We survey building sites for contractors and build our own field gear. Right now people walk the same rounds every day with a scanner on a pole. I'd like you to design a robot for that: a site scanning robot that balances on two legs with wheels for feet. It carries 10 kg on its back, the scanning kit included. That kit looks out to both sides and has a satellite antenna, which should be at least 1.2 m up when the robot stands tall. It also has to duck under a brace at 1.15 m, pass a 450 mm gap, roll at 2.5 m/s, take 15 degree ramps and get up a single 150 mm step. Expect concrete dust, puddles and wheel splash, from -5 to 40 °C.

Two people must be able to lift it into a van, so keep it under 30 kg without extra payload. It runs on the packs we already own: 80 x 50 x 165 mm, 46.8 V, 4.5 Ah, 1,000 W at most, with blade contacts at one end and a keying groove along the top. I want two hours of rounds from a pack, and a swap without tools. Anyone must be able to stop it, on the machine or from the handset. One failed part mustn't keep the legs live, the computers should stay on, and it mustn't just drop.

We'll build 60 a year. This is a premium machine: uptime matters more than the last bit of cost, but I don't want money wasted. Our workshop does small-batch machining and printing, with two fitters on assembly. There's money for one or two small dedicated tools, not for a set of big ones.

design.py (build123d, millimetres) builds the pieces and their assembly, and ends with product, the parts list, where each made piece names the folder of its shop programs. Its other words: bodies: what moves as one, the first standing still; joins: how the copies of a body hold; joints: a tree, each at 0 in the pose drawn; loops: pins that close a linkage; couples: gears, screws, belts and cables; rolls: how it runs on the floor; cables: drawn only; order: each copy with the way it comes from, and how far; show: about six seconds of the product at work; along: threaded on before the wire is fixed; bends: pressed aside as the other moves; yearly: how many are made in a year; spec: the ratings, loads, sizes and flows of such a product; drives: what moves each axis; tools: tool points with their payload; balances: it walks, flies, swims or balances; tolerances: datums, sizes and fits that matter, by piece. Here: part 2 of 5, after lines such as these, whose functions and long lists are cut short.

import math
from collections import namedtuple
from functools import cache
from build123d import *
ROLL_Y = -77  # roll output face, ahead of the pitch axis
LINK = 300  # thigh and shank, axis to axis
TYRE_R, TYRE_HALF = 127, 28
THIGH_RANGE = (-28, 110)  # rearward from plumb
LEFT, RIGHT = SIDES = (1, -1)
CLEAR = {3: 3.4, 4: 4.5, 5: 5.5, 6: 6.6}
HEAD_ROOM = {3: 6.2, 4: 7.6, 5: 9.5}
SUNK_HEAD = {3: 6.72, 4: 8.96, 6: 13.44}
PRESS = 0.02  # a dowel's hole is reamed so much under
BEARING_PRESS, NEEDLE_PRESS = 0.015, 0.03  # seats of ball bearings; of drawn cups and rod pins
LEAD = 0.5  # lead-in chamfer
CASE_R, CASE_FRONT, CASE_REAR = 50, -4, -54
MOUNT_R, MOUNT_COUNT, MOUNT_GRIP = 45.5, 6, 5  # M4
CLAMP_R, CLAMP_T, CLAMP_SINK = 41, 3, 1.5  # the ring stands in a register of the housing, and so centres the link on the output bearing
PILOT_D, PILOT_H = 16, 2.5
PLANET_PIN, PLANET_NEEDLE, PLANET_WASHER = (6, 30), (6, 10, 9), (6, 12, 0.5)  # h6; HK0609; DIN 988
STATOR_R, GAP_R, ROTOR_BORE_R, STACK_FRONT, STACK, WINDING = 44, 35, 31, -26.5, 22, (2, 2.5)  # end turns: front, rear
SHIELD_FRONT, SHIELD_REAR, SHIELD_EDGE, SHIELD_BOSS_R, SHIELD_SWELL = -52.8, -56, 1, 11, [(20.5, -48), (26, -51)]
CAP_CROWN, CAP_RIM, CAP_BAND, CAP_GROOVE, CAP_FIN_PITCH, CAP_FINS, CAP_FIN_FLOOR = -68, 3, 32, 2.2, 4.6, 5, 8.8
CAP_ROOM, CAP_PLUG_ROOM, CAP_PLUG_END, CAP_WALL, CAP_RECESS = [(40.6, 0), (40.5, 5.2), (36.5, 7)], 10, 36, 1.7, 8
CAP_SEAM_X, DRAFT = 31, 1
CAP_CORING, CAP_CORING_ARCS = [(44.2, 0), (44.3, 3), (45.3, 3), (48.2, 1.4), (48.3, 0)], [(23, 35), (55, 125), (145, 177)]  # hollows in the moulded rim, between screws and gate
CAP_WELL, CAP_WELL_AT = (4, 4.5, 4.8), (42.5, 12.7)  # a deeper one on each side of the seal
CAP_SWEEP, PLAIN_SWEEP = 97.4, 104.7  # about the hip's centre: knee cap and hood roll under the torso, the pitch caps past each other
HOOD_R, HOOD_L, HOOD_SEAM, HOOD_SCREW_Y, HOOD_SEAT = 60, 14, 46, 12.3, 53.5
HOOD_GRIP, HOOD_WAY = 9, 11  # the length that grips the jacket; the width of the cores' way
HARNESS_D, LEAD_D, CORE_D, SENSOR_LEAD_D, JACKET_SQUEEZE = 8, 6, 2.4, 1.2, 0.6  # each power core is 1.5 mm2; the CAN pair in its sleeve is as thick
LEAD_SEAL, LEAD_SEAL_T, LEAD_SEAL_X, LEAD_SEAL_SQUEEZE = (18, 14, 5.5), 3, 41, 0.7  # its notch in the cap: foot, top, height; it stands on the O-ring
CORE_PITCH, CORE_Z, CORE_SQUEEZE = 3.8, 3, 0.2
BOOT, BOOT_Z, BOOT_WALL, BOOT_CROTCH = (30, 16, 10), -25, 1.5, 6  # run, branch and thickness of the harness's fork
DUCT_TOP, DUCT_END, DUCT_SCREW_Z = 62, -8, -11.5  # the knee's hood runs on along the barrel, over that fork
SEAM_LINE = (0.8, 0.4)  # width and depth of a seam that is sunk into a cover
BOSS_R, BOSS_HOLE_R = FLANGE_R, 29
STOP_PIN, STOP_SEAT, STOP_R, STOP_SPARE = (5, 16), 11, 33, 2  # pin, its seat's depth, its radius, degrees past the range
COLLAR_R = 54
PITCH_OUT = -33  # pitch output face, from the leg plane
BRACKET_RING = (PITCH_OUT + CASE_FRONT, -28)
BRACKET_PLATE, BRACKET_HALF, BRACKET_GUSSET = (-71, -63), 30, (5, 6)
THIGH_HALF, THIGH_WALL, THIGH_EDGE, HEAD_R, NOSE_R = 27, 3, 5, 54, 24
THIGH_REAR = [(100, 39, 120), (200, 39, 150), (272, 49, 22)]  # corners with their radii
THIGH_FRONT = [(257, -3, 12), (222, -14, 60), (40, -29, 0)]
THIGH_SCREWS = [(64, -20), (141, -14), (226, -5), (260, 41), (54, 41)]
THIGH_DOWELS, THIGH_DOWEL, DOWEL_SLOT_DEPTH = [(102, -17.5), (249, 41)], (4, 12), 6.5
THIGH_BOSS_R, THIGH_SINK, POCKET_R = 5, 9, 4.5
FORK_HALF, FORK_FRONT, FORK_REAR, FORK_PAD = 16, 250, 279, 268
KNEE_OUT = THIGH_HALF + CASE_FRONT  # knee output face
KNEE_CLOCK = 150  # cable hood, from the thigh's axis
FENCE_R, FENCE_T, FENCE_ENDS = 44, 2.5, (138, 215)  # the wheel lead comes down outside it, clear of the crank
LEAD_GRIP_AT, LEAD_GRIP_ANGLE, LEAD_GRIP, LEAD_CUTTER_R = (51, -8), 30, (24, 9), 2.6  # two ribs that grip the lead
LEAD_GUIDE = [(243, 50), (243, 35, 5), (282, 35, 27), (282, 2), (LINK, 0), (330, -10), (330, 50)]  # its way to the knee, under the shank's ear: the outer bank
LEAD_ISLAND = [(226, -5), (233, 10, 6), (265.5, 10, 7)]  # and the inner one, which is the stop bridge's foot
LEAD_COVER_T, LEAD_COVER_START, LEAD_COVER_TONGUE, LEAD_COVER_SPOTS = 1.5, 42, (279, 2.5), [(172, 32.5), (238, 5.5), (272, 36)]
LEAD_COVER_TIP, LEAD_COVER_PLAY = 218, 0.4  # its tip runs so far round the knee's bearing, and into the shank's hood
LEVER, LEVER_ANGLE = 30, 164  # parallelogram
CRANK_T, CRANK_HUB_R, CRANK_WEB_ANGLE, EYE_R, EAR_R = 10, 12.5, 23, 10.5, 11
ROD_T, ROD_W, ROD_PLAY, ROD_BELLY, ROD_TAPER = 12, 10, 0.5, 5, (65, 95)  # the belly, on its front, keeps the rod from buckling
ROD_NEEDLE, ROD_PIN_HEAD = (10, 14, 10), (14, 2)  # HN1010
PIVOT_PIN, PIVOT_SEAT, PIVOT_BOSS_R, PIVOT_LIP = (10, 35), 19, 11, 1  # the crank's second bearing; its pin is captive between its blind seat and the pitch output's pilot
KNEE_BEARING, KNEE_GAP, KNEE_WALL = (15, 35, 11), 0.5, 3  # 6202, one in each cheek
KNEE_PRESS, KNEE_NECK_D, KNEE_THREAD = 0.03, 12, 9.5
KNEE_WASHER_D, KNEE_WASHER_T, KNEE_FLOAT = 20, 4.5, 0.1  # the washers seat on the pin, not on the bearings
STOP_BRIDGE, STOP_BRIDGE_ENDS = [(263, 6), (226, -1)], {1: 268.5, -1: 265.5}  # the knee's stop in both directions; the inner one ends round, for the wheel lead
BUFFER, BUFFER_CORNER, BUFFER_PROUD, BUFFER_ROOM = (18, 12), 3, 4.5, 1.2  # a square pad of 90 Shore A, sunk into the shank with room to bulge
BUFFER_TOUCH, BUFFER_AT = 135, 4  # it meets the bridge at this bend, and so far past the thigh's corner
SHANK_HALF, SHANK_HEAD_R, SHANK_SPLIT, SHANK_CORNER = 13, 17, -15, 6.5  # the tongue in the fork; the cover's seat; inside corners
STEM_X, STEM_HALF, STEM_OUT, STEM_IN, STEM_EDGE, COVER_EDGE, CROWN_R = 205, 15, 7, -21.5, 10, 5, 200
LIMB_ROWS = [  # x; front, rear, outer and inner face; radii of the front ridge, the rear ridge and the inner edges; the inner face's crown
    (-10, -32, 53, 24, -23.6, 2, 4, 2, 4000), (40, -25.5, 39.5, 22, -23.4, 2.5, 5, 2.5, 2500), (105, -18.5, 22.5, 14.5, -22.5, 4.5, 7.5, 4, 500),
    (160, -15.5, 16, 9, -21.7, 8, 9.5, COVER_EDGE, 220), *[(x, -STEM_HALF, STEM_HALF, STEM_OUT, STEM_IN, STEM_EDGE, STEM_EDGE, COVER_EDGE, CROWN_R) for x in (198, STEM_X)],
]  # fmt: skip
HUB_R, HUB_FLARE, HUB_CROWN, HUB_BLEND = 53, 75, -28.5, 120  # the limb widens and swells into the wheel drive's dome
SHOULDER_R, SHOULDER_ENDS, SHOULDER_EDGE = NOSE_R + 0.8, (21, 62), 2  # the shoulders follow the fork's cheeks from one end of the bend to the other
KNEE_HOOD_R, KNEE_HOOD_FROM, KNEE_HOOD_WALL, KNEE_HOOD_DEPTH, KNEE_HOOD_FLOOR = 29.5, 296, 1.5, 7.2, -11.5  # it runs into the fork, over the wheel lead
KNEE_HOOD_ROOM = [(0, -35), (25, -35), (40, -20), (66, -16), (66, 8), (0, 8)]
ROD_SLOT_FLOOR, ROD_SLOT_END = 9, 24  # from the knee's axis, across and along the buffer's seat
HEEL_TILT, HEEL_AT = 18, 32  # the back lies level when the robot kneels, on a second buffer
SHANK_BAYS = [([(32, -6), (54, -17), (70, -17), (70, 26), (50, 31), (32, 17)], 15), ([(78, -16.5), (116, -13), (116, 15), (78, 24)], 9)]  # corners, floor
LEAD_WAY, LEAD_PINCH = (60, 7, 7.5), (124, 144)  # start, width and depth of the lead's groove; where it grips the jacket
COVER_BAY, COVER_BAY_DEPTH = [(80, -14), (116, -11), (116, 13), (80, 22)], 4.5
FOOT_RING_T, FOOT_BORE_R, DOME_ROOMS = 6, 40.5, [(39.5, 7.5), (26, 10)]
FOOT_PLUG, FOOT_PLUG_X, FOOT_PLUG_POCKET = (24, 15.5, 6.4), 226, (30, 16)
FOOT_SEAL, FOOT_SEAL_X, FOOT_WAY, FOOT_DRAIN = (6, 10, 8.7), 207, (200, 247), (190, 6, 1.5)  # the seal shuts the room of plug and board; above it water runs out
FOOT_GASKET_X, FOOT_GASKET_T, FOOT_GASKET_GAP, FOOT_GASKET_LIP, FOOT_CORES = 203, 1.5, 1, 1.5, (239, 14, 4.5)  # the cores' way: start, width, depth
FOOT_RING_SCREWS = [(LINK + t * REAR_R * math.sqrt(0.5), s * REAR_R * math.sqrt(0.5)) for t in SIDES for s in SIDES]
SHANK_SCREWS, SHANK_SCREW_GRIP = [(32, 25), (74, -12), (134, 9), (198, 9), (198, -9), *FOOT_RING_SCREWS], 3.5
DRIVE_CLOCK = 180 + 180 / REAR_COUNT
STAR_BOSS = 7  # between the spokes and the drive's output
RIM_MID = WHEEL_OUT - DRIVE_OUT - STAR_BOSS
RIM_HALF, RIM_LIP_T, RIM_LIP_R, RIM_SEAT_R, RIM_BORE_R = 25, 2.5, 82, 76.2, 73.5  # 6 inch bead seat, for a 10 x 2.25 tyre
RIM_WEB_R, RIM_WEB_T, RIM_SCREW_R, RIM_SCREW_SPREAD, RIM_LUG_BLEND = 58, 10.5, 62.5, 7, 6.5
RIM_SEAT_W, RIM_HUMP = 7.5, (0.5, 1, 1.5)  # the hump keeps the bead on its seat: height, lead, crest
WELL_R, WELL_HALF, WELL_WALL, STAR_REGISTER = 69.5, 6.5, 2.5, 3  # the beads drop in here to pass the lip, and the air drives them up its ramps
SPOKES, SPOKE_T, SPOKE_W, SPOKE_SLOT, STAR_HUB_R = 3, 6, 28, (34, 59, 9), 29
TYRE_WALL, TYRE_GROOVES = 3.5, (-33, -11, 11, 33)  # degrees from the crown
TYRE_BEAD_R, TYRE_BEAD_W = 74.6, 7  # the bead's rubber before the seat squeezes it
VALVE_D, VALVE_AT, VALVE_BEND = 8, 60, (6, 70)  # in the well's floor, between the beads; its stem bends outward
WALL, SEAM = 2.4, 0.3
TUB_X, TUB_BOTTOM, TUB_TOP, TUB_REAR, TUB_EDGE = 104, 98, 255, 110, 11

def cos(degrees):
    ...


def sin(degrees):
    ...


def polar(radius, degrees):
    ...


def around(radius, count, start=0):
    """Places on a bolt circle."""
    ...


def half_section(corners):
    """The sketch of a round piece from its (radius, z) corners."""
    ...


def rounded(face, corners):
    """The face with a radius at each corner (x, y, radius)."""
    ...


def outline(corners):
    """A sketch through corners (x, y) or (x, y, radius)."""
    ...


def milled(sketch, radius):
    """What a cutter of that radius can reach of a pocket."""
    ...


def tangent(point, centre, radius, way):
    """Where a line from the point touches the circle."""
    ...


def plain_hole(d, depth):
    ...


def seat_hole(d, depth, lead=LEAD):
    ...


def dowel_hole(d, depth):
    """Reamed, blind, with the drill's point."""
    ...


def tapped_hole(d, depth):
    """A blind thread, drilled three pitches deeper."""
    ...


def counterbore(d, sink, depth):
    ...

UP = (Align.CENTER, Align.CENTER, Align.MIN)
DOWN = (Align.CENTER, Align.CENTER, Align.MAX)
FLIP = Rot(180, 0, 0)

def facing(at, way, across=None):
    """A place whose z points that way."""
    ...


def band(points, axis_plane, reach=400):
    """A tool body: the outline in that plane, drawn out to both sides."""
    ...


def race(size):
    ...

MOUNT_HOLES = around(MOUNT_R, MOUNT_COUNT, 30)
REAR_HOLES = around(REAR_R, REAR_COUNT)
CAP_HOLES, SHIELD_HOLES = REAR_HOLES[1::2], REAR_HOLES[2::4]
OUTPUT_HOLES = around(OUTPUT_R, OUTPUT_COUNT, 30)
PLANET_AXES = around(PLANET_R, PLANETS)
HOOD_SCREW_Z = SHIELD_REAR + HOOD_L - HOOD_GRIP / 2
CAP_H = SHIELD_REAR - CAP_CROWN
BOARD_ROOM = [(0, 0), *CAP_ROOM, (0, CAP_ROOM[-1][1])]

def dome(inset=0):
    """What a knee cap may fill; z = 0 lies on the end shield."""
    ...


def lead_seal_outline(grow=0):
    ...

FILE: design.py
@cache
def make_lead_seal():
    """It is slit from its foot to each hole, and goes over the lead's three cores; the cap squeezes it onto the O-ring."""
    with BuildPart() as seal:
        with BuildSketch():
            add(lead_seal_outline(LEAD_SEAL_SQUEEZE))
            with Locations((0, CORE_Z)), GridLocations(CORE_PITCH, 0, 3, 1):
                Circle((CORE_D - CORE_SQUEEZE) / 2, mode=Mode.SUBTRACT)
        extrude(amount=LEAD_SEAL_T)
    return seal.part


def cap_form():
    """A cap's outside; z = 0 lies on the end shield."""
    top = Plane.XY.offset(CAP_H)
    with BuildPart(mode=Mode.PRIVATE) as cap:
        Cone(CASE_R, CASE_R - CAP_H * sin(DRAFT), CAP_H, align=UP)
        add(dome(), mode=Mode.INTERSECT)
        with BuildPart(mode=Mode.SUBTRACT):  # the hood's place
            with BuildSketch(top), Locations((HOOD_SEAM - SEAM, 0)):
                Rectangle(HOOD_R, CAP_BAND + 4 * SEAM, align=(Align.MIN, Align.CENTER))
            extrude(amount=-CAP_H, taper=DRAFT)
            add(over_land(SEAM / 2), mode=Mode.INTERSECT)
        with Locations((CAP_SEAM_X, 0, CAP_H)):  # the seam across the band
            Box(SEAM_LINE[0], CAP_BAND + 2, SEAM_LINE[1], align=DOWN, mode=Mode.SUBTRACT)
        with BuildSketch(top), Locations(*CAP_HOLES), Locations((CAP_RECESS / 2, 0)):
            SlotCenterToCenter(CAP_RECESS, CAP_RECESS)
        extrude(amount=CAP_RIM - CAP_H, taper=DRAFT, mode=Mode.SUBTRACT)
    return cap.part


@cache
def cap_room():
    """The lead's seal shuts its one notch, which is open downward, so that the cap goes on over a plugged lead."""
    with BuildPart(mode=Mode.PRIVATE) as room:
        with BuildSketch():  # for the plugs, and the cores' way to them
            Rectangle(2 * CAP_PLUG_END, CAP_BAND - 5.6)
            Rectangle(HOOD_R, HOOD_WAY, align=(Align.MIN, Align.CENTER))
        extrude(amount=CAP_PLUG_ROOM, taper=DRAFT)
        add(dome(CAP_WALL), mode=Mode.INTERSECT)
        revolve(half_section(BOARD_ROOM), Axis.Z)
        with BuildPart(mode=Mode.SUBTRACT):  # the frame round the seal
            with BuildSketch(Plane.XY.offset(CAP_H)), Locations((LEAD_SEAL_X - CAP_WALL, 0)):
                Rectangle(HOOD_L, LEAD_SEAL[0] + 4, align=(Align.MIN, Align.CENTER))
            extrude(amount=-CAP_H, taper=DRAFT)
        with BuildSketch():
            Rectangle(HOOD_R, HOOD_WAY, align=(Align.MIN, Align.CENTER))
        extrude(amount=LEAD_SEAL[2] - 0.5, taper=DRAFT)
        with BuildPart():  # the seal's seat
            with BuildSketch(), Locations((LEAD_SEAL_X + LEAD_SEAL_T / 2, 0)):
                Rectangle(LEAD_SEAL_T + 0.3, CAP_BAND)
            extrude(amount=CAP_H, taper=DRAFT)
            extrude(Plane.YZ * lead_seal_outline(), amount=HOOD_R, both=True, mode=Mode.INTERSECT)
        with Locations(*SHIELD_HOLES):  # for the end shield's own screws
            Cylinder(HEAD_ROOM[3] / 2, 1.9, align=UP)
            Box(6, HEAD_ROOM[3], 1.9, align=(Align.MIN, Align.CENTER, Align.MIN))
        with Locations(*CAP_HOLES):
            Cylinder(CLEAR[3] / 2, CAP_H, align=UP)
    return room.part


def over_land(play, length=HOOD_L, reach=HOOD_R):
    """What lies over the cap's sealing land and down along the barrel."""
    land = [(0, CAP_RIM - play), (HOOD_SEAM - 1, CAP_RIM - play), (CASE_R, 1 - play), (CASE_R, -length), (reach, -length), (reach, CAP_H), (0, CAP_H)]
    return Rot(0, 0, 180) * Solid.revolve(half_section(land), 360, Axis.Z)


def hood_space(length=HOOD_L, reach=HOOD_R):
    """The end of the band that belongs to the hood."""
    with BuildPart(mode=Mode.PRIVATE) as space:
        add(over_land(0, length, reach))
        with Locations((HOOD_SEAM, 0)):
            Box(reach, CAP_BAND, 2 * reach, align=(Align.MIN, Align.CENTER, Align.CENTER), mode=Mode.INTERSECT)
    return space.part


def core_way():
    """From the jacket's end, round the end shield's edge and through the seal, to the driver board's plugs."""
    low = HOOD_GRIP - HOOD_L
    with BuildPart(mode=Mode.PRIVATE) as space:
        with Locations((0, 0, low)):
            Box(HOOD_R - 2, HOOD_WAY, CAP_PLUG_ROOM - low, align=(Align.MIN, Align.CENTER, Align.MIN))
        add(dome(CAP_WALL), mode=Mode.INTERSECT)
    return space.part


@cache
def ribbed_form():
    with BuildPart(mode=Mode.PRIVATE) as cap:
        add(cap_form())
        for y in [s * (CAP_BAND / 2 + SEAM / 2 + CAP_GROOVE / 2 + k * CAP_FIN_PITCH) for s in SIDES for k in range(CAP_FINS)]:
            with BuildPart(mode=Mode.SUBTRACT):
                with BuildSketch(Plane.XZ.offset(-y)):  # each groove follows the dome
                    with Locations((0, CAP_RIM)):
                        Rectangle(2 * CASE_R, CAP_H, align=UP[1:])
                    with Locations((0, SHIELD_REAR - KNEE_OUT)):
                        Circle(math.sqrt((CAP_SWEEP - CAP_GROOVE) ** 2 - y**2), mode=Mode.SUBTRACT)
                    with Locations((0, CAP_FIN_FLOOR)):
                        Rectangle(2 * CASE_R, CAP_H, align=UP[1:])
                extrude(amount=CAP_GROOVE, both=True)
                flanks = [(y + s * (CAP_GROOVE / 2 - (CAP_H - z) * sin(DRAFT)), z) for s in SIDES for z in (0, CAP_H + 1)[::s]]
                add(band(flanks, Plane.YZ), mode=Mode.INTERSECT)
        for s in SIDES:  # the sides fall away from the band
            add(band([(s * y, z) for y, z in ((CAP_BAND / 2 + 1, CAP_H), (CASE_R, CAP_FIN_FLOOR + 1), (CASE_R, CAP_H))], Plane.YZ), mode=Mode.SUBTRACT)
    return cap.part


@cache
def make_ribbed_cap():
    with BuildPart() as cap:
        add(ribbed_form())
        add(cap_room(), mode=Mode.SUBTRACT)
        with BuildPart(mode=Mode.SUBTRACT):
            for first, last in CAP_CORING_ARCS:
                revolve(Rot(0, 0, first) * half_section(CAP_CORING), Axis.Z, last - first)
            with BuildSketch():
                with Locations(CAP_WELL_AT):
                    Rectangle(*CAP_WELL[:2])
                Circle(CAP_CORING[0][0], mode=Mode.SUBTRACT)
            extrude(amount=CAP_WELL[2], taper=DRAFT)
            mirror(about=Plane.XZ)
    return cap.part


@cache
def make_plain_cap():
    """On the pitch drives, which pass each other as the legs roll."""
    with BuildPart() as cap:
        add(cap_form())
        add(cap_room(), mode=Mode.SUBTRACT)
        with Locations((0, 0, SHIELD_REAR + PITCH_OUT)):
            Cylinder(PLAIN_SWEEP, 2 * HOOD_R, rotation=(0, 90, 0), mode=Mode.INTERSECT)
    return cap.part


JACKET_X = CASE_R + (LEAD_D - JACKET_SQUEEZE) / 2  # where a lead lies on the barrel, under the hood


def boot_at(s):
    """On a knee's barrel, seen from its cap; the branch points to the thigh's front."""
    return facing((CASE_R, 0, SHIELD_REAR - BOOT_Z), (1, 0, 0), (0, 0, -s))


def boot_outline(inset=0):
    run, half = BOOT[0] / 2 - 3 * inset, BOOT[2] / 2 - inset
    edge = [(run, -half, 0), (run, half, 0), (half, half, BOOT_CROTCH - inset), (half, BOOT[1] - 3 * inset, 0)]
    return outline([*edge, *[(-x, y, radius) for x, y, radius in edge[::-1]]])


@cache
def make_harness_boot():
    """The harness forks in it without a joint in its power cores."""
    with BuildPart() as boot:
        extrude(boot_outline(), amount=BOOT[2])
        extrude(Pos(0, 0, BOOT_WALL) * boot_outline(BOOT_WALL), amount=BOOT[2] - 2 * BOOT_WALL, mode=Mode.SUBTRACT)
        with Locations((0, 0, BOOT[2] / 2)):
            Cylinder(LEAD_D / 2, BOOT[0], rotation=(0, 90, 0), mode=Mode.SUBTRACT)
            Cylinder(HARNESS_D / 2, BOOT[1], rotation=(90, 0, 0), align=DOWN, mode=Mode.SUBTRACT)
    return boot.part


def hood_screw_seats(z):
    """Two counterbores that are open to the hood's sides."""
    for s in SIDES:
        with Locations(facing((DUCT_TOP, s * HOOD_SCREW_Y, SHIELD_REAR - z), (1, 0, 0), (0, s, 0))):
            counterbore(3, DUCT_TOP - HOOD_SEAT, DUCT_TOP - STATOR_R)
            Box(6, HEAD_ROOM[3], DUCT_TOP - HOOD_SEAT, align=(Align.MIN, Align.CENTER, Align.MAX), mode=Mode.SUBTRACT)


@cache
def make_lead_hood():
    """It ends the cap's band outside the seal, and its two screws clamp the lead's jacket onto the barrel."""
    with BuildPart() as hood:
        add(hood_space())
        add(dome(), mode=Mode.INTERSECT)
        add(core_way(), mode=Mode.SUBTRACT)
        with BuildSketch(Plane.XY.offset(-HOOD_L)), Locations((CASE_R - JACKET_SQUEEZE, 0)):
            SlotOverall(2 * LEAD_D, LEAD_D)
        extrude(amount=HOOD_GRIP, mode=Mode.SUBTRACT)
        hood_screw_seats(HOOD_SCREW_Z)
    return hood.part


def harness_hood(s):
    """A duct along the knee's barrel. Its four screws clamp the boot, and so all three cables."""
    end = SHIELD_REAR - DUCT_END
    with BuildPart() as hood:
        with BuildSketch(Plane.XY.offset(end)):
            add(outline([(0, -CAP_BAND / 2), (DUCT_TOP, -CAP_BAND / 2, 2), (DUCT_TOP, CAP_BAND / 2, 2), (0, CAP_BAND / 2)]))
        extrude(amount=CAP_H - end)
        add(hood_space(-end, DUCT_TOP + CAP_BAND), mode=Mode.INTERSECT)
        add(dome(), mode=Mode.INTERSECT)
        add(core_way(), mode=Mode.SUBTRACT)
        extrude(boot_at(s) * Pos(0, 0, BOOT[2] - JACKET_SQUEEZE / 2) * boot_outline(), amount=-2 * BOOT[2], mode=Mode.SUBTRACT)
        with Locations((HOOD_R - 2, 0, SHIELD_REAR - BOOT_Z)):  # the knee's cores one way, the wheel lead the other
            Box(HOOD_R, HOOD_WAY, BOOT_Z - SHIELD_REAR - 4, align=(Align.MAX, Align.CENTER, Align.MIN), mode=Mode.SUBTRACT)
            with Locations((0.5, 0)):
                Box(HOOD_R, LEAD_D + 1, BOOT[0] + 10, align=(Align.MAX, Align.CENTER, Align.MAX), mode=Mode.SUBTRACT)
        for z in (HOOD_SCREW_Z, DUCT_SCREW_Z):
            hood_screw_seats(z)
        with Locations(*[(HOOD_SEAT, t * CAP_BAND / 2, end) for t in SIDES]):  # the seats at this end are open to it
            Box(BOOT[2], CAP_BAND - 2 * HOOD_SCREW_Y + HEAD_ROOM[3], DUCT_END - DUCT_SCREW_Z, align=(Align.MIN, Align.CENTER, Align.MIN), mode=Mode.SUBTRACT)
    return hood.part


@cache
def make_left_harness_hood():
    return harness_hood(LEFT)


@cache
def make_right_harness_hood():
    return harness_hood(RIGHT)


def output_seat(thickness, blind=False):
    """The holes that meet an output flange, down from the face that lies on it."""
    seat_hole(PILOT_D, PILOT_H + 1 if blind else thickness)
    with Locations(*OUTPUT_HOLES):
        plain_hole(CLEAR[5], thickness)
    with Locations(*PLANET_AXES):  # the planet pins clock the link
        plain_hole(PLANET_PIN[0] + 0.2, thickness)


def stop_slot(middle, travel):
    """The opening for an output boss, widened where its stop pin runs."""
    half, r = travel / 2 + STOP_SPARE, STOP_PIN[0] / 2 + 0.5
    with BuildSketch(mode=Mode.PRIVATE) as slot:
        Circle(BOSS_HOLE_R)
        ends = [polar(STOP_R, middle + way * half) for way in SIDES]
        with BuildSketch():
            Circle(STOP_R + r)
            add(outline([(0, 0), *[polar(2 * STOP_R, middle + half * k / 2) for k in range(-2, 3)]]), mode=Mode.INTERSECT)
        for way, end in zip(SIDES, ends):
            with Locations((end[0] / 2, end[1] / 2)):
                SlotCenterToCenter(STOP_R, 2 * r, rotation=middle + way * half)
    return slot.sketch


# ---------------------------------------------------------------- hip bracket: x outward, y to the rear, origin where roll and pitch axes meet
ROLL_FACE = facing((0, ROLL_Y, 0), (0, -1, 0), (1, 0, 0))
BRACKET_MOUNT = facing((BRACKET_RING[1], 0, 0), (1, 0, 0), (0, 1, 0))
ROLL_STOP = facing((-STOP_R, BRACKET_PLATE[0], 0), (0, -1, 0))


@cache
def make_hip_bracket():
    (inner, outer), (front, rear) = BRACKET_RING, BRACKET_PLATE
    with BuildPart() as bracket:
        with BuildSketch(Plane.YZ.offset(inner)):  # ring for the pitch actuator
            Circle(COLLAR_R)
            neck = [(front, -BRACKET_HALF), (front, BRACKET_HALF), (rear + BRACKET_GUSSET[1], BRACKET_HALF)]
            add(outline([*neck, tangent(neck[2], (0, 0), COLLAR_R, -1), tangent((neck[2][0], -BRACKET_HALF), (0, 0), COLLAR_R, 1), (neck[2][0], -BRACKET_HALF)]))
        extrude(amount=outer - inner)
        with BuildSketch(Plane.XZ.offset(-rear)):  # plate on the roll output
            Circle(BRACKET_HALF)
            Rectangle(-outer, 2 * BRACKET_HALF, align=(Align.MAX, Align.CENTER))
        extrude(amount=rear - front)
        with Locations((outer, rear, 0)):
            Box(*BRACKET_GUSSET, 2 * BRACKET_HALF, align=(Align.MIN, Align.MIN, Align.CENTER))
        with Locations(ROLL_FACE):
            Cylinder(BOSS_R, front - ROLL_Y, align=DOWN)
            output_seat(rear - ROLL_Y)
        with Locations(ROLL_STOP):
            dowel_hole(STOP_PIN[0] - PRESS, STOP_SEAT)
        extrude(Plane.YZ.offset(inner) * stop_slot(0, THIGH_RANGE[1] - THIGH_RANGE[0]), amount=outer - inner, mode=Mode.SUBTRACT)
        with Locations(facing((inner, 0, 0), (-1, 0, 0))):
            seat_hole(2 * CLAMP_R, CLAMP_T + 0.2)
        with Locations(BRACKET_MOUNT), Locations(*MOUNT_HOLES):
            counterbore(4, outer - inner - MOUNT_GRIP, outer - inner)
    return bracket.part


# ---------------------------------------------------------------- thigh: the halves meet at z = 0; drawn for the left leg
PITCH_STOP = Pos(*polar(STOP_R, 90 - sum(THIGH_RANGE) / 2), -THIGH_HALF) * FLIP
KNEE_MOUNT_HOLES = [Rot(0, 0, KNEE_CLOCK) * hole for hole in MOUNT_HOLES]
KNEE_INSIDE, KNEE_BOSS_R = SHANK_HALF + KNEE_GAP, KNEE_BEARING[1] / 2 + KNEE_WALL  # the knee bearings' inner faces; their bosses
KNEE_SEAT_D, PIVOT_SEAT_D = KNEE_BEARING[1] - BEARING_PRESS, ROD_NEEDLE[1] - NEEDLE_PRESS
PIVOT_Z, PILOT_FLOOR = -SHANK_HALF - 0.5 - PIVOT_LIP, PITCH_OUT + PILOT_H + 1
STOP_FACE = Pos(*THIGH_FRONT[0][:2]) * Rot(0, 0, math.degrees(math.atan2(*(THIGH_FRONT[0][k] - THIGH_FRONT[1][k] for k in (1, 0)))))


@cache
def thigh_outline():
    knee = (LINK, 0)
    corners = [(0, 0), tangent(THIGH_REAR[0], (0, 0), HEAD_R, 1), *THIGH_REAR, tangent(THIGH_REAR[-1], knee, NOSE_R, -1), knee]
    corners += [tangent(THIGH_FRONT[0], knee, NOSE_R, 1), *THIGH_FRONT]
    with BuildSketch(mode=Mode.PRIVATE) as sketch:
        add(outline(corners))
        Circle(HEAD_R)
        with Locations(knee):
            Circle(NOSE_R)
        fillet(sketch.vertices().sort_by_distance((*THIGH_FRONT[-1][:2], 0))[0], 25)
    return sketch.sketch


def on_face(at):
    """The point of the thigh's stop face at that x."""
    x, y, _ = THIGH_FRONT[0]
    return at, y + (at - x) * (y - THIGH_FRONT[1][1]) / (x - THIGH_FRONT[1][0])


def stop_bridge(way):
    """The front wall runs on between the cheeks: the shank's buffer meets its face, the shank's ear the outer one's end."""
    (top_x, top_y), root = STOP_BRIDGE
    tip = [on_face(STOP_BRIDGE_ENDS[way]), (top_x, top_y)] if way > 0 else [(*on_face(STOP_BRIDGE_ENDS[way]), 2), (top_x - 1, top_y - 0.5, 5)]
    return outline([on_face(root[0]), *tip, root])


def thigh_pocket(way, end, seat=False):
    with BuildSketch(mode=Mode.PRIVATE) as pocket:
        add(thigh_outline())
        offset(amount=-THIGH_WALL)
        with Locations(*THIGH_SCREWS, *THIGH_DOWELS):
            Circle(THIGH_BOSS_R, mode=Mode.SUBTRACT)
        add(stop_bridge(way), mode=Mode.SUBTRACT)
        with Locations((end, 0)):
            Rectangle(LINK, LINK, align=(Align.MIN, Align.CENTER), mode=Mode.SUBTRACT)
        if way > 0:  # a wall behind the wheel lead's notch
            with Locations(polar(FENCE_R + POCKET_R, KNEE_CLOCK)):
                Circle(POCKET_R + FENCE_T, mode=Mode.SUBTRACT)
        if seat:
            Rectangle(2 * HEAD_R + 2, LINK, mode=Mode.SUBTRACT)
    return milled(pocket.faces().sort_by(SortBy.AREA)[-1], POCKET_R)


def fence():
    with BuildSketch(mode=Mode.PRIVATE) as wall:
        SlotArc(CenterArc((0, 0), FENCE_R - FENCE_T / 2, FENCE_ENDS[0], FENCE_ENDS[1] - FENCE_ENDS[0], mode=Mode.PRIVATE), FENCE_T)
        with Locations(polar(FENCE_R + 3, FENCE_ENDS[0])):
            Circle(THIGH_BOSS_R)
    return wall.sketch


LEAD_RIBS = [Pos(*LEAD_GRIP_AT) * Rot(0, 0, LEAD_GRIP_ANGLE) * Pos(0, s * (LEAD_D - JACKET_SQUEEZE + LEAD_GRIP[1]) / 2) for s in SIDES]

LEAD_COVER_SCREWS = [*[tuple(rib.position)[:2] for rib in LEAD_RIBS], *LEAD_COVER_SPOTS]


@cache
def lead_room():
    """The inner half's lowest storey. Between grip and knee the wheel lead lies in a wave, which takes up 50 mm as the knee folds."""
    with BuildSketch(mode=Mode.PRIVATE) as room:
        add(thigh_pocket(-1, LINK))
        with Locations((FORK_FRONT, 0)):
            Rectangle(2 * NOSE_R + LINK - FORK_FRONT, 3 * NOSE_R, align=(Align.MIN, Align.CENTER))
        island = outline([*LEAD_ISLAND, (*on_face(LEAD_ISLAND[-1][0]), 2), on_face(LEAD_ISLAND[0][0])])
        for bank in (outline(LEAD_GUIDE), island, fence()):
            add(bank, mode=Mode.SUBTRACT)
        with Locations((LINK, 0)):
            Circle(KNEE_BOSS_R, mode=Mode.SUBTRACT)
        with Locations(LEAD_RIBS[1] * Pos(0, LEAD_GRIP[1] / 2)):  # the front rib grows out of the wall
            RectangleRounded(LEAD_GRIP[0], 3 * LEAD_GRIP[1], LEAD_GRIP[1] / 2, align=(Align.CENTER, Align.MAX), mode=Mode.SUBTRACT)
        with Locations(*LEAD_COVER_SPOTS[:1]):
            Circle(POCKET_R, mode=Mode.SUBTRACT)
    with BuildSketch(mode=Mode.PRIVATE) as floor:
        add(milled(room.faces().sort_by(SortBy.AREA)[-1], LEAD_CUTTER_R))
        with Locations(LEAD_RIBS[0]):
            SlotOverall(*LEAD_GRIP, mode=Mode.SUBTRACT)
    return floor.sketch


def thigh_shell(way):
    """One hollow half with its cheek of the knee fork; way 1 is the outer half."""
    with BuildPart(mode=Mode.PRIVATE) as half:
        extrude(thigh_outline(), amount=THIGH_HALF, dir=(0, 0, way))
        fillet(half.faces().sort_by(Axis.Z)[-1 if way > 0 else 0].edges(), THIGH_EDGE)
        if way > 0:  # the floor is thicker under the knee actuator
            storeys = [(thigh_pocket(way, FORK_PAD, seat=True), THIGH_HALF - THIGH_WALL), (thigh_pocket(way, FORK_PAD), THIGH_HALF - MOUNT_GRIP), (thigh_pocket(way, LINK), FORK_HALF)]
        else:
            storeys = [(lead_room(), THIGH_HALF - THIGH_WALL), (milled(thigh_pocket(way, LINK) - fence(), LEAD_CUTTER_R), FORK_HALF)]
        for plan, depth in storeys:
            extrude(plan, amount=depth, dir=(0, 0, way), mode=Mode.SUBTRACT)
        with BuildSketch():
            add(outline([(FORK_FRONT, -HEAD_R), (FORK_FRONT, 15), (FORK_REAR, 15), (FORK_REAR, HEAD_R), (LINK + HEAD_R, HEAD_R), (LINK + HEAD_R, -HEAD_R)]))
            add(stop_bridge(way), mode=Mode.SUBTRACT)
        extrude(amount=way * FORK_HALF, mode=Mode.SUBTRACT)
        with Locations(facing((LINK, 0, way * KNEE_INSIDE), (0, 0, -way))):
            Cylinder(KNEE_BOSS_R, FORK_HALF - KNEE_INSIDE, align=DOWN)
            seat_hole(KNEE_SEAT_D, KNEE_BEARING[2])
            plain_hole(KNEE_BEARING[1] - 5, KNEE_BEARING[2] + 0.5)  # the shoulder touches the outer ring only
            plain_hole(KNEE_WASHER_D + 0.6, THIGH_HALF)
    return half.part


@cache
def make_left_inner_thigh():
    with BuildPart() as thigh:
        add(thigh_shell(-1))
        with Locations(Pos(0, 0, PITCH_OUT) * FLIP):
            Cylinder(BOSS_R, -THIGH_HALF - PITCH_OUT, align=DOWN)
            Cylinder(PIVOT_BOSS_R, PIVOT_Z + PIVOT_LIP - PITCH_OUT, align=DOWN)
            output_seat(THIGH_WALL - THIGH_HALF - PITCH_OUT, blind=True)
        with Locations(Pos(0, 0, PILOT_FLOOR) * FLIP):  # seat of the crank's needle bearing
            seat_hole(PIVOT_SEAT_D, PIVOT_Z - PILOT_FLOOR)
            plain_hole(PIVOT_PIN[0] + 2, PIVOT_Z + PIVOT_LIP - PILOT_FLOOR)
        with Locations(PITCH_STOP):
            Cylinder(THIGH_BOSS_R + 0.5, STOP_SEAT, align=DOWN)
            seat_hole(STOP_PIN[0] - PRESS, STOP_SEAT, 0.3)
        with Locations(Pos(0, 0, -THIGH_HALF) * FLIP), Locations(*[(x, -y) for x, y in THIGH_SCREWS]):
            counterbore(3, THIGH_SINK, THIGH_HALF)
        with Locations(*THIGH_DOWELS):
            dowel_hole(THIGH_DOWEL[0] - PRESS, THIGH_DOWEL[1] / 2)
        with Locations(*[(x, y, -FORK_HALF) for x, y in LEAD_COVER_SCREWS]):
            tapped_hole(3, 5.5)
    return thigh.part


@cache
def make_lead_cover():
    """It keeps the wheel lead in its storey, away from rod and ear; the same in both legs."""
    with BuildPart() as cover:
        with BuildSketch():
            add(thigh_pocket(-1, LEAD_COVER_TONGUE[0]))
            offset(amount=-LEAD_COVER_PLAY)
            with Locations((FORK_FRONT, LEAD_COVER_TONGUE[1])):
                Rectangle(LINK, LINK, align=(Align.MIN, Align.MAX), mode=Mode.SUBTRACT)
            with Locations((LEAD_COVER_START, 0)):
                Rectangle(LINK, LINK, align=(Align.MAX, Align.CENTER), mode=Mode.SUBTRACT)
            with BuildSketch():
                with Locations((LINK, 0)):
                    Circle(KNEE_HOOD_R + 0.5)
                    Circle(KNEE_BOSS_R + LEAD_COVER_PLAY, mode=Mode.SUBTRACT)
                add(Pos(LINK, 0) * outline([(0, 0), polar(HEAD_R, LEVER_ANGLE), polar(HEAD_R, LEAD_COVER_TIP)]), mode=Mode.INTERSECT)
                add(thigh_outline(), mode=Mode.INTERSECT)
            with Locations(*LEAD_COVER_SCREWS):
                Circle(CLEAR[3] / 2, mode=Mode.SUBTRACT)
        extrude(amount=LEAD_COVER_T)
    return cover.part


@cache
def make_left_outer_thigh():
    with BuildPart() as thigh:
        add(thigh_shell(1))
        with Locations((0, 0, THIGH_HALF)):  # seat of the knee actuator
            seat_hole(2 * CLAMP_R, MOUNT_GRIP)
            with Locations(*KNEE_MOUNT_HOLES):
                plain_hole(CLEAR[4], MOUNT_GRIP)
        with BuildSketch(), Locations(Rot(0, 0, KNEE_CLOCK) * Pos(HEAD_R, 0)):  # notch for the wheel lead
            SlotOverall(2 * (HEAD_R - FENCE_R), 2 * POCKET_R)
        extrude(amount=THIGH_HALF, mode=Mode.SUBTRACT)
        with Locations(*[Pos(x, y) * FLIP for x, y in THIGH_SCREWS]):
            tapped_hole(3, 8)
        with Locations(Pos(*THIGH_DOWELS[0]) * FLIP):
            dowel_hole(THIGH_DOWEL[0] + PRESS, DOWEL_SLOT_DEPTH)
        with BuildSketch(), Locations(THIGH_DOWELS[1]):  # the second dowel stands in a slot that points at the first
            run, rise = (b - a for a, b in zip(*THIGH_DOWELS))
            SlotCenterToCenter(1, THIGH_DOWEL[0] + 0.05, rotation=math.degrees(math.atan2(rise, run)))
        extrude(amount=DOWEL_SLOT_DEPTH, mode=Mode.SUBTRACT)
    return thigh.part


def mirrored(part):
    with BuildPart() as other:
        add(mirror(part, Plane.XY, mode=Mode.PRIVATE))
    return other.part


@cache
def make_right_inner_thigh():
    return mirrored(make_left_inner_thigh())


@cache
def make_right_outer_thigh():
    return mirrored(make_left_outer_thigh())


CRANK_CLOCK = Rot(0, 0, 180)  # no planet pin lies under the lever
SHANK_SLOT_HALF = ROD_T / 2 + ROD_PLAY
CRANK_H, CRANK_SLOT = KNEE_OUT + SHANK_HALF, (KNEE_OUT - SHANK_SLOT_HALF, KNEE_OUT + SHANK_SLOT_HALF)
CRANK_APEX = LEVER - (ROD_W / 2 + 0.8) / sin(CRANK_WEB_ANGLE)
CRANK_WEB = [(CRANK_APEX, 0), *[(CRANK_APEX - 2 * LEVER * cos(CRANK_WEB_ANGLE), s * 2 * LEVER * sin(CRANK_WEB_ANGLE)) for s in SIDES]]  # the rod never sweeps this wedge
ROD_PIN = [
    (0, -ROD_PIN_HEAD[1]), (ROD_PIN_HEAD[0] / 2, -ROD_PIN_HEAD[1], 0.3), (ROD_PIN_HEAD[0] / 2, 0), (ROD_NEEDLE[0] / 2, 0),
    (ROD_NEEDLE[0] / 2, 2 * SHANK_HALF, LEAD), (0, 2 * SHANK_HALF),
]  # fmt: skip
KNEE_PIN_HALF, KNEE_JOURNAL, KNEE_LAND = THIGH_HALF - KNEE_WASHER_T, KNEE_BEARING[0] - 0.01, KNEE_BEARING[0] + KNEE_PRESS
KNEE_PIN_END = [  # necked where the rod passes, pressed into the shank's cheeks
    (KNEE_NECK_D / 2, SHANK_SLOT_HALF), (KNEE_LAND / 2, SHANK_SLOT_HALF), (KNEE_LAND / 2, SHANK_HALF), (KNEE_JOURNAL / 2, SHANK_HALF),
    (KNEE_JOURNAL / 2, KNEE_PIN_HALF, LEAD), (0, KNEE_PIN_HALF),
]  # fmt: skip
KNEE_PIN = [*KNEE_PIN_END, *[(r, -z, *chamfer) for r, z, *chamfer in KNEE_PIN_END[::-1]]]
KNEE_WASHER_RIM = THIGH_HALF - KNEE_INSIDE - KNEE_BEARING[2] - KNEE_FLOAT
KNEE_WASHER = [
    (SUNK_HEAD[6] / 2, 0), (KNEE_WASHER_D / 2, 0, 0.3), (KNEE_WASHER_D / 2, -KNEE_WASHER_RIM), (KNEE_BEARING[0] / 2 - 0.1, -KNEE_WASHER_RIM),
    (KNEE_BEARING[0] / 2 - 0.1, -KNEE_WASHER_T, 0.3), (CLEAR[6] / 2, -KNEE_WASHER_T), (CLEAR[6] / 2, (CLEAR[6] - SUNK_HEAD[6]) / 2),
]  # fmt: skip


def lever_outline(hub_r):
    """A hub and the eye, joined by their tangents."""
    a = math.degrees(math.acos((hub_r - EYE_R) / LEVER))
    eye = polar(EYE_R, a)
    with BuildSketch(mode=Mode.PRIVATE) as lever:
        Circle(hub_r)
        with Locations((LEVER, 0)):
            Circle(EYE_R)
        add(outline([(0, 0), polar(hub_r, -a), (LEVER + eye[0], -eye[1]), (LEVER + eye[0], eye[1]), polar(hub_r, a)]))
    return lever.sketch


@cache
def make_knee_crank():
    """A fork that holds the rod's pin at both ends; z = 0 lies on the knee actuator's output."""
    with BuildPart() as crank:
        with BuildSketch():
            add(lever_outline(CRANK_HUB_R))
            with Locations(*OUTPUT_HOLES):  # room for the screws and their key
                Circle(HEAD_ROOM[5] / 2, mode=Mode.SUBTRACT)
        extrude(amount=CRANK_H)
        extrude(lever_outline(BOSS_R), amount=CRANK_T, dir=(0, 0, 1))
        with BuildSketch(Plane.XY.offset(CRANK_SLOT[0])):
            Circle(2 * LEVER)
            add(outline(CRANK_WEB), mode=Mode.SUBTRACT)
        extrude(amount=2 * SHANK_SLOT_HALF, mode=Mode.SUBTRACT)
        with Locations((LEVER, 0, CRANK_H)):
            seat_hole(ROD_NEEDLE[0] - NEEDLE_PRESS, CRANK_H)
        with Locations((0, 0, CRANK_H)):
            dowel_hole(PIVOT_PIN[0] - NEEDLE_PRESS, PIVOT_SEAT)
        with Locations(CRANK_CLOCK * FLIP):
            output_seat(CRANK_T, blind=True)
    return crank.part


@cache
def make_knee_rod():
    with BuildPart() as rod:
        with BuildSketch(Plane.XY.offset(-ROD_T / 2)) as plan:
            with Locations((LINK / 2, 0)):
                Rectangle(LINK, ROD_W)
            with Locations((0, 0), (LINK, 0)):
                Circle(EYE_R)
            fillet([v for v in plan.vertices() if abs(abs(v.Y) - ROD_W / 2) < 0.01], 8)
            belly = [(ROD_TAPER[0], -ROD_W / 2), (ROD_TAPER[1], -ROD_W / 2 - ROD_BELLY)]
            belly += [(LINK - x, y) for x, y in belly[::-1]]
            add(outline(belly))
            fillet([plan.vertices().sort_by_distance((*corner, 0))[0] for corner in belly], 60)
        extrude(amount=ROD_T)
        with Locations((0, 0, ROD_T / 2), (LINK, 0, ROD_T / 2)):
            seat_hole(ROD_NEEDLE[1] - NEEDLE_PRESS, ROD_T, 0.3)
    return rod.part


@cache
def make_rod_pin():
    with BuildPart() as pin:
        revolve(half_section(ROD_PIN), Axis.Z)
    return pin.part


@cache
def make_knee_pin():
    with BuildPart() as pin:
        revolve(half_section(KNEE_PIN), Axis.Z)
        with Locations(Pos(0, 0, KNEE_PIN_HALF), FLIP * Pos(0, 0, KNEE_PIN_HALF)):
            tapped_hole(6, KNEE_THREAD)
    return pin.part


@cache
def make_knee_washer():
    with BuildPart() as washer:
        revolve(half_section(KNEE_WASHER), Axis.Z)
    return washer.part


# ---------------------------------------------------------------- shank
LEVER_EYE = polar(LEVER, LEVER_ANGLE)
BUFFER_SINK = BUFFER[1] - BUFFER_PROUD
BUFFER_FACE = Rot(0, 0, BUFFER_TOUCH) * Pos(-LINK, 0) * STOP_FACE * facing((BUFFER_AT, -BUFFER_PROUD, 0), (0, 1, 0), (-1, 0, 0))
HEEL_FACE = Rot(0, 0, HEEL_TILT) * facing((HEEL_AT, LEVER * sin(LEVER_ANGLE - HEEL_TILT) + EAR_R, 0), (0, 1, 0), (1, 0, 0))
BUFFER_SEATS = [face * Pos(0, 0, -BUFFER_SINK) for face in (BUFFER_FACE, HEEL_FACE)]
ROD_SLOT = Location((0, 0, 0), BUFFER_FACE.orientation) * Pos(0, 0, -ROD_SLOT_FLOOR)
DRIVE_HOLES = [Pos(LINK, 0) * Rot(0, 0, DRIVE_CLOCK) * hole for hole in REAR_HOLES]
DRIVE_SINK, DRIVE_SEAT_R = FOOT_RING_T - CAP_RIM, CASE_R + 0.3
SPLIT_PLANE = Plane.XY.offset(SHANK_SPLIT)


@cache
def make_buffer():
    with BuildPart() as buffer:
        with BuildSketch():
            RectangleRounded(BUFFER[0], BUFFER[0], BUFFER_CORNER)
        extrude(amount=BUFFER[1])
    return buffer.part


def limb_section(front, rear, outer, inner, front_ridge, rear_ridge, edge, crown):
    drop = lambda y: inner + crown - math.sqrt(crown**2 - y**2)
    with BuildLine(mode=Mode.PRIVATE) as line:
        Polyline((front, drop(front)), (front, outer), (rear, outer), (rear, drop(rear)))
        ThreePointArc((rear, drop(rear)), (0, inner), (front, drop(front)))
    return rounded(Face(line.wire()), [(front, outer, front_ridge), (rear, outer, rear_ridge), (front, inner, edge), (rear, inner, edge)])


@cache
def foot_outline():
    with BuildSketch(mode=Mode.PRIVATE) as plan:
        with Locations((LINK, 0)):
            Rectangle(LINK - STEM_X, 2 * STEM_HALF, align=(Align.MAX, Align.CENTER))
            Circle(HUB_R)
        fillet([v for v in plan.vertices() if v.X > STEM_X + 1 and abs(abs(v.Y) - STEM_HALF) < 0.01], HUB_FLARE)
    return plan.sketch


def hub_dome():
    """What lies under the cover's crown: it runs along the stem, rises in a hollow arc and closes as a sphere about the axle."""
    lean = math.degrees(math.acos(1 - (STEM_IN - HUB_CROWN) / (CROWN_R + HUB_BLEND)))
    foot, reach = LINK - (CROWN_R + HUB_BLEND) * sin(lean), HUB_R + 2
    with BuildPart(mode=Mode.PRIVATE) as dome:
        blank = limb_section(-reach, reach, STEM_OUT + 10, STEM_IN, 0, 0, 0, CROWN_R)
        extrude(Plane.YZ.offset(STEM_X) * blank, amount=foot - STEM_X, dir=(1, 0, 0))
        hollow = Axis((foot, 0, STEM_IN - HUB_BLEND), (0, 1, 0))
        revolve(Plane.YZ.offset(foot) * blank, hollow, lean)
        revolve((Plane.YZ.offset(foot) * blank).rotate(hollow, lean), Axis((LINK, 0, HUB_CROWN + CROWN_R), (0, -1, 0)), 3 * lean)
    return dome.part


@cache
def limb():
    """The skin of shank and cover together, from above the knee to the hub."""
    with BuildPart(mode=Mode.PRIVATE) as body:
        extrude(Pos(0, 0, STEM_OUT) * foot_outline(), amount=STEM_OUT - HUB_CROWN + 1, dir=(0, 0, -1))
        add(hub_dome(), mode=Mode.INTERSECT)
        for radius, side in ((STEM_EDGE, 1), (COVER_EDGE, -1)):
            walls = [f for f in body.faces() if abs(f.normal_at().Z) < 1e-6 and f.center().X > STEM_X + 0.1]
            fillet([e for f in walls for e in f.edges() if abs(e.tangent_at().Z) < 0.5 and (e.center().Z > SHANK_SPLIT) == (side > 0)], radius)
        loft([Plane.YZ.offset(x) * limb_section(*row) for x, *row in LIMB_ROWS])
    return body.part


def along(place, distance):
    return tuple((place * Pos(distance, 0)).position)[:2]


@cache
def knee_outline(hood_from=None):
    """Ear, head, back and buffer's seat, and all that lies below them; with the hood from that angle on."""
    lean = LEVER_ANGLE + math.degrees(math.acos((SHANK_HEAD_R - EAR_R) / LEVER))
    on_ear = lambda angle: [a + b for a, b in zip(LEVER_EYE, polar(EAR_R, angle))]
    with BuildSketch(mode=Mode.PRIVATE) as plan:
        Circle(SHANK_HEAD_R)
        with Locations(LEVER_EYE):
            Circle(EAR_R)
        far = [(LINK + 2 * HUB_R, s * 2 * HUB_R) for s in SIDES]
        add(outline([on_ear(90 + HEEL_TILT), along(HEEL_FACE, HUB_R), *far, along(BUFFER_FACE, HUB_R), along(BUFFER_FACE, -LEVER), polar(SHANK_HEAD_R, lean), on_ear(lean)]))
        if hood_from:
            with BuildSketch():
                Circle(KNEE_HOOD_R)
                add(outline([(0, 0), polar(HUB_R, hood_from), (HUB_R, -HUB_R), (HUB_R, 0)]), mode=Mode.INTERSECT)
        hollows = [along(BUFFER_FACE, -BUFFER[0] / 2), polar(SHANK_HEAD_R, hood_from)] if hood_from else [along(BUFFER_FACE, -BUFFER[0])]
        fillet([plan.vertices().sort_by_distance((*spot, 0))[0] for spot in hollows], SHANK_CORNER)
    return plan.sketch


def cheek_sweep(hooded):
    """What a cheek of the fork passes over; the inner one passes over the hood."""
    front, rear = ([polar(SHOULDER_R, a), tuple((Rot(0, 0, a) * Pos(SHOULDER_R, s * 2 * HUB_R)).position)[:2]] for a, s in zip(SHOULDER_ENDS, (-1, 1)))
    with BuildSketch(mode=Mode.PRIVATE) as sweep:
        Circle(SHOULDER_R)
        add(outline([(0, 0), *([polar(2 * HUB_R, KNEE_HOOD_FROM)] if hooded else front), (-2 * HUB_R, -2 * HUB_R), *rear[::-1]]))
    return sweep.sketch


def shoulder(hooded):
    """The plan of what stands beside the tongue, with its corners rounded."""
    return milled(knee_outline(KNEE_HOOD_FROM if hooded else None) - cheek_sweep(hooded), SHOULDER_EDGE)


def bay(corners):
    return outline([(*corner, SHANK_CORNER) for corner in corners])


def hood_slit():
    """The thigh's lead cover runs in here, between shank and cover."""
    with BuildSketch(mode=Mode.PRIVATE) as slit:
        Circle(KNEE_HOOD_R + 1.5)
    return slit.sketch


def lead_way():
    (start, width, _), (first, last) = LEAD_WAY, LEAD_PINCH
    with BuildSketch(mode=Mode.PRIVATE) as way:
        for a, b, across in ((start, first, width), (start, FOOT_SEAL_X, LEAD_D - JACKET_SQUEEZE), (last, FOOT_SEAL_X, width)):
            with Locations(((a + b) / 2, 0)):
                SlotOverall(b - a, across)
    return way.sketch


@cache
def make_left_shank():
    """One limb from the rod's ear to the wheel drive's seat. The stem is solid, and so stiff against the wheel's twist."""
    storeys = [(shoulder(True), SHANK_SPLIT, -SHANK_HALF), (knee_outline(KNEE_HOOD_FROM), -SHANK_HALF, KNEE_HOOD_FLOOR)]
    storeys += [(knee_outline(), KNEE_HOOD_FLOOR, SHANK_HALF), (shoulder(False), SHANK_HALF, THIGH_HALF)]
    with BuildPart() as shank:
        add(limb())
        Box(2 * LEVER, 2 * SHOULDER_R + EAR_R, 2 * SHANK_HALF, align=(Align.MAX, Align.CENTER, Align.CENTER))
        with BuildPart(mode=Mode.INTERSECT):
            for plan, low, high in storeys:
                extrude(Pos(0, 0, low) * plan, amount=high - low, dir=(0, 0, 1))
        extrude(SPLIT_PLANE * hood_slit(), amount=LEAD_COVER_T - FORK_HALF + LEAD_COVER_PLAY - SHANK_SPLIT, mode=Mode.SUBTRACT)
        Cylinder(race(KNEE_BEARING) / 2 - 0.2, 2 * KNEE_INSIDE)  # lands for the bearings' inner rings
        for s in SIDES:
            with Locations(facing((0, 0, s * KNEE_INSIDE), (0, 0, s))):
                seat_hole(KNEE_BEARING[0], KNEE_INSIDE)
            with Locations(facing((*LEVER_EYE, s * SHANK_HALF), (0, 0, s))):
                seat_hole(ROD_NEEDLE[0] - NEEDLE_PRESS, SHANK_HALF)
        with BuildSketch(Plane(ROD_SLOT)), Locations((ROD_SLOT_END - LINK / 2, 0)):
            SlotOverall(LINK, 2 * SHANK_SLOT_HALF)
        extrude(amount=HUB_R, mode=Mode.SUBTRACT)
        with BuildSketch(*[Plane(seat) for seat in BUFFER_SEATS]):
            RectangleRounded(BUFFER[0] + 2 * BUFFER_ROOM, BUFFER[0] + 2 * BUFFER_ROOM, BUFFER_CORNER + BUFFER_ROOM)
        extrude(amount=BUFFER[1], mode=Mode.SUBTRACT)
        for corners, floor in SHANK_BAYS:
            extrude(SPLIT_PLANE * bay(corners), amount=floor - SHANK_SPLIT, mode=Mode.SUBTRACT)
        extrude(SPLIT_PLANE * lead_way(), amount=LEAD_WAY[2], mode=Mode.SUBTRACT)
        for x, size, depth in ((FOOT_PLUG_X, FOOT_PLUG_POCKET, FOOT_PLUG[2]), (sum(FOOT_WAY) / 2, (FOOT_WAY[1] - FOOT_WAY[0], FOOT_SEAL[1]), FOOT_SEAL[2])):
            with BuildSketch(SPLIT_PLANE), Locations((x, 0)):
                RectangleRounded(*size, 3)
            extrude(amount=depth, mode=Mode.SUBTRACT)
        with Locations((LINK, 0, STEM_OUT)):
            plain_hole(2 * DRIVE_SEAT_R, STEM_OUT - SHANK_SPLIT - FOOT_RING_T)
            plain_hole(2 * FOOT_BORE_R, STEM_OUT - SHANK_SPLIT)
        with Locations(*[Pos(0, 0, SHANK_SPLIT) * hole * FLIP for hole in DRIVE_HOLES]):
            counterbore(3, DRIVE_SINK, FOOT_RING_T)
        with Locations(*[Pos(x, y, SHANK_SPLIT) * FLIP for x, y in SHANK_SCREWS]):
            tapped_hole(3, FOOT_RING_T)
    return shank.part


def cores_way():
    """From the plug to the room round the driver board."""
    start, width, _ = FOOT_CORES
    with BuildSketch(mode=Mode.PRIVATE) as way, Locations((LINK, 0)):
        RectangleRounded(LINK - start, width, 3, align=(Align.MAX, Align.CENTER))
    return way.sketch


@cache
def gasket_bed():
    with BuildSketch(mode=Mode.PRIVATE) as bed:
        add(foot_outline())
        with Locations((STEM_X, 0)):
            Rectangle(2 * (STEM_X - FOOT_GASKET_X + FOOT_GASKET_LIP), 2 * STEM_HALF)
        offset(amount=-FOOT_GASKET_LIP)
        with Locations(*FOOT_RING_SCREWS):
            Circle(HEAD_ROOM[3] / 2, mode=Mode.SUBTRACT)
    return milled(bed.sketch, 3)


@cache
def make_left_shank_cover():
    """It shuts the lead's way and the wheel drive's back; its lip sets the gasket's squeeze."""
    with BuildPart() as cover:
        add(limb())
        extrude(SPLIT_PLANE * shoulder(True), amount=SHANK_SPLIT - HUB_CROWN + 1, dir=(0, 0, -1), mode=Mode.INTERSECT)
        with BuildSketch(mode=Mode.PRIVATE) as hood:
            add(knee_outline(KNEE_HOOD_FROM - 15))
            offset(amount=-KNEE_HOOD_WALL)
            add(outline(KNEE_HOOD_ROOM), mode=Mode.INTERSECT)
        rooms = [(milled(hood.sketch, 3), KNEE_HOOD_DEPTH), (bay(COVER_BAY), COVER_BAY_DEPTH)]
        for plan, depth in [*rooms, (hood_slit(), SHANK_SPLIT + FORK_HALF + LEAD_COVER_PLAY), (gasket_bed(), FOOT_GASKET_GAP), (cores_way(), FOOT_CORES[2])]:
            extrude(SPLIT_PLANE * plan, amount=depth, dir=(0, 0, -1), mode=Mode.SUBTRACT)
        with Locations((LINK, 0, SHANK_SPLIT)):
            for radius, depth in DOME_ROOMS:
                plain_hole(2 * radius, depth)
        with BuildSketch(SPLIT_PLANE), Locations((FOOT_DRAIN[0], STEM_HALF)):
            SlotCenterToCenter(2 * STEM_HALF, FOOT_DRAIN[1], rotation=90)
        extrude(amount=-FOOT_DRAIN[2], mode=Mode.SUBTRACT)
        with Locations(*[Pos(x, y, HUB_CROWN) * FLIP for x, y in SHANK_SCREWS]):
            counterbore(3, SHANK_SPLIT - SHANK_SCREW_GRIP - HUB_CROWN, SHANK_SPLIT - HUB_CROWN)
    return cover.part


@cache
def make_right_shank():
    return mirrored(make_left_shank())


@cache
def make_right_shank_cover():
    return mirrored(make_left_shank_cover())


@cache
def make_foot_gasket():
    with BuildPart() as gasket:
        with BuildSketch():
            add(gasket_bed())
            offset(amount=-0.2)
            add(cores_way(), mode=Mode.SUBTRACT)
            with Locations((LINK, 0)):
                Circle(DOME_ROOMS[0][0], mode=Mode.SUBTRACT)
        extrude(amount=FOOT_GASKET_T)
    return gasket.part


@cache
def make_foot_seal():
    """A slit rubber block round the wheel lead."""
    with BuildPart() as seal:
        Box(*FOOT_SEAL, align=UP)
        with Locations((0, 0, FOOT_SEAL[2] / 2)):
            Cylinder((LEAD_D - JACKET_SQUEEZE) / 2, FOOT_SEAL[0], rotation=(0, 90, 0), mode=Mode.SUBTRACT)
    return seal.part


# ---------------------------------------------------------------- wheel
RIM_IN, RIM_OUT = RIM_MID - RIM_HALF, RIM_MID + RIM_HALF
RIM_LIP_FACE, STAR_R = RIM_HALF - RIM_LIP_T, WELL_R - WELL_WALL
HUMP_FOOT, HUMP_R = RIM_LIP_FACE - RIM_SEAT_W, RIM_SEAT_R + RIM_HUMP[0]
RIM_BED = [  # from the lip to the well's floor, measured from the rim's middle
    (RIM_LIP_R, RIM_LIP_FACE), (RIM_SEAT_R, RIM_LIP_FACE), (RIM_SEAT_R, HUMP_FOOT),
    (HUMP_R, HUMP_FOOT - RIM_HUMP[1]), (HUMP_R, HUMP_FOOT - sum(RIM_HUMP[1:])), (WELL_R, WELL_HALF),
]  # fmt: skip
RIM = [
    (RIM_BORE_R, RIM_OUT, 1), (RIM_LIP_R, RIM_OUT, LEAD), *[(r, RIM_MID + z) for r, z in RIM_BED], *[(r, RIM_MID - z) for r, z in RIM_BED[::-1]],
    (RIM_LIP_R, RIM_IN, LEAD), (RIM_BORE_R, RIM_IN, 1), (RIM_BORE_R, RIM_MID - HUMP_FOOT + RIM_HUMP[2]), (STAR_R, RIM_MID - WELL_HALF - RIM_HUMP[2]),
    (STAR_R, -RIM_WEB_T), (RIM_WEB_R, -RIM_WEB_T), (RIM_WEB_R, 0), (STAR_R, 0), (STAR_R, STAR_REGISTER), (RIM_BORE_R, STAR_REGISTER + RIM_BORE_R - STAR_R),
]  # fmt: skip
RIM_HOLES = [hole for s in SIDES for hole in around(RIM_SCREW_R, SPOKES, s * RIM_SCREW_SPREAD)]
VALVE = facing((*polar(WELL_R, VALVE_AT), RIM_MID), (*polar(1, VALVE_AT), 0), (0, 0, 1))
VALVE_PIVOT = (VALVE_BEND[0], 0, -5)


@cache
def make_rim():
    with BuildPart() as rim:
        revolve(half_section(RIM), Axis.Z)
        with BuildSketch(mode=Mode.PRIVATE) as between:  # the web is left standing behind the spokes only
            Circle(STAR_R)
            with PolarLocations(RIM_WEB_R + 5, SPOKES):
                Rectangle(16, SPOKE_W, mode=Mode.SUBTRACT)
        extrude(milled(between.sketch, RIM_LUG_BLEND), amount=RIM_WEB_T, dir=(0, 0, -1), mode=Mode.SUBTRACT)
        with Locations(*RIM_HOLES):
            tapped_hole(4, 7)
        with Locations(VALVE):
            plain_hole(VALVE_D, WELL_WALL + 1)
    return rim.part


@cache
def make_spoke_star():
    first, last, slot = SPOKE_SLOT
    with BuildPart() as star:
        with BuildSketch() as plan:
            Circle(STAR_HUB_R)
            with PolarLocations(STAR_R / 2, SPOKES):
                Rectangle(STAR_R, SPOKE_W)
            fillet([v for v in plan.vertices() if abs(math.hypot(v.X, v.Y) - STAR_HUB_R) < 0.01], 12)
            Circle(STAR_R - 0.03, mode=Mode.INTERSECT)
            with PolarLocations((first + last) / 2, SPOKES):
                SlotOverall(last - first, slot, mode=Mode.SUBTRACT)
        extrude(amount=SPOKE_T)
        Cylinder(BOSS_R, STAR_BOSS, align=DOWN)
        with Locations(Pos(0, 0, -STAR_BOSS) * FLIP):
            output_seat(STAR_BOSS + SPOKE_T)
        with Locations(FLIP), Locations(*RIM_HOLES):
            plain_hole(CLEAR[4], SPOKE_T)
    return star.part


@cache
def make_tyre():
    crown = TYRE_R - TYRE_HALF
    with BuildPart() as tyre:
        with BuildSketch(Plane.XZ):
            for wall, bead, mode in ((0, 0, Mode.ADD), (TYRE_WALL, TYRE_BEAD_W, Mode.SUBTRACT)):
                lip, half, toe = RIM_LIP_R + 0.3 + wall / 2, RIM_LIP_FACE - wall, RIM_LIP_FACE - bead
                with BuildLine():
                    ThreePointArc((lip, half), (TYRE_R - wall, 0), (lip, -half))
                    Polyline((lip, -half), (RIM_SEAT_R + 3, -toe), (TYRE_BEAD_R, -toe), (TYRE_BEAD_R, toe), (RIM_SEAT_R + 3, toe), (lip, half))
                make_face(mode=mode)
            with Locations((crown, 0)), Locations(*[Rot(0, 0, a) * Pos(TYRE_HALF, 0) for a in TYRE_GROOVES]):
                Rectangle(3.6, 2, mode=Mode.SUBTRACT)
        revolve(axis=Axis.Z)
    return tyre.part


@cache
def make_tyre_valve():
    with BuildPart() as valve:
        neck, root = VALVE_D / 2, VALVE_PIVOT[2]
        revolve(half_section([(0, 2), (6, 2), (6, 0), (neck, 0), (neck, -WELL_WALL), (neck + 0.6, -WELL_WALL - 0.3), (3, root), (0, root)]), Axis.Z)
        revolve(valve.faces().sort_by(Axis.Z)[0], Axis(VALVE_PIVOT, (0, -1, 0)), VALVE_BEND[1])
        with Locations(Pos(*VALVE_PIVOT) * Rot(0, -VALVE_BEND[1], 0) * Pos(-VALVE_BEND[0], 0)):
            add(Solid.revolve(half_section([(0, 0), (3, 0), (3, -6), (3.8, -6), (3.8, -14, 1), (0, -14)]), 360, Axis.Z))
    return valve.part


# ---------------------------------------------------------------- torso skin
def facet(a, b, c, inside):
    """The plane through three corners, looking outward."""
    normal = (Vector(b) - Vector(a)).cross(Vector(c) - Vector(a)).normalized()
    return Plane(origin=a, z_dir=normal if normal.dot(Vector(a) - Vector(inside)) > 0 else -normal)


def along_x(a, b):
    """Corners of a facet that runs across the robot, from two (y, z)."""
    return (0, *a), (1, *a), (0, *b)


def along_y(a, b):
    """Corners of a facet that runs fore and aft, from two (x, z)."""
    return (a[0], 0, a[1]), (a[0], 1, a[1]), (b[0], 0, b[1])


TUB_SIDE, TUB_BACK = along_y((TUB_X, 0), (TUB_X, 1)), along_x((TUB_REAR, 0), (TUB_REAR, 1))
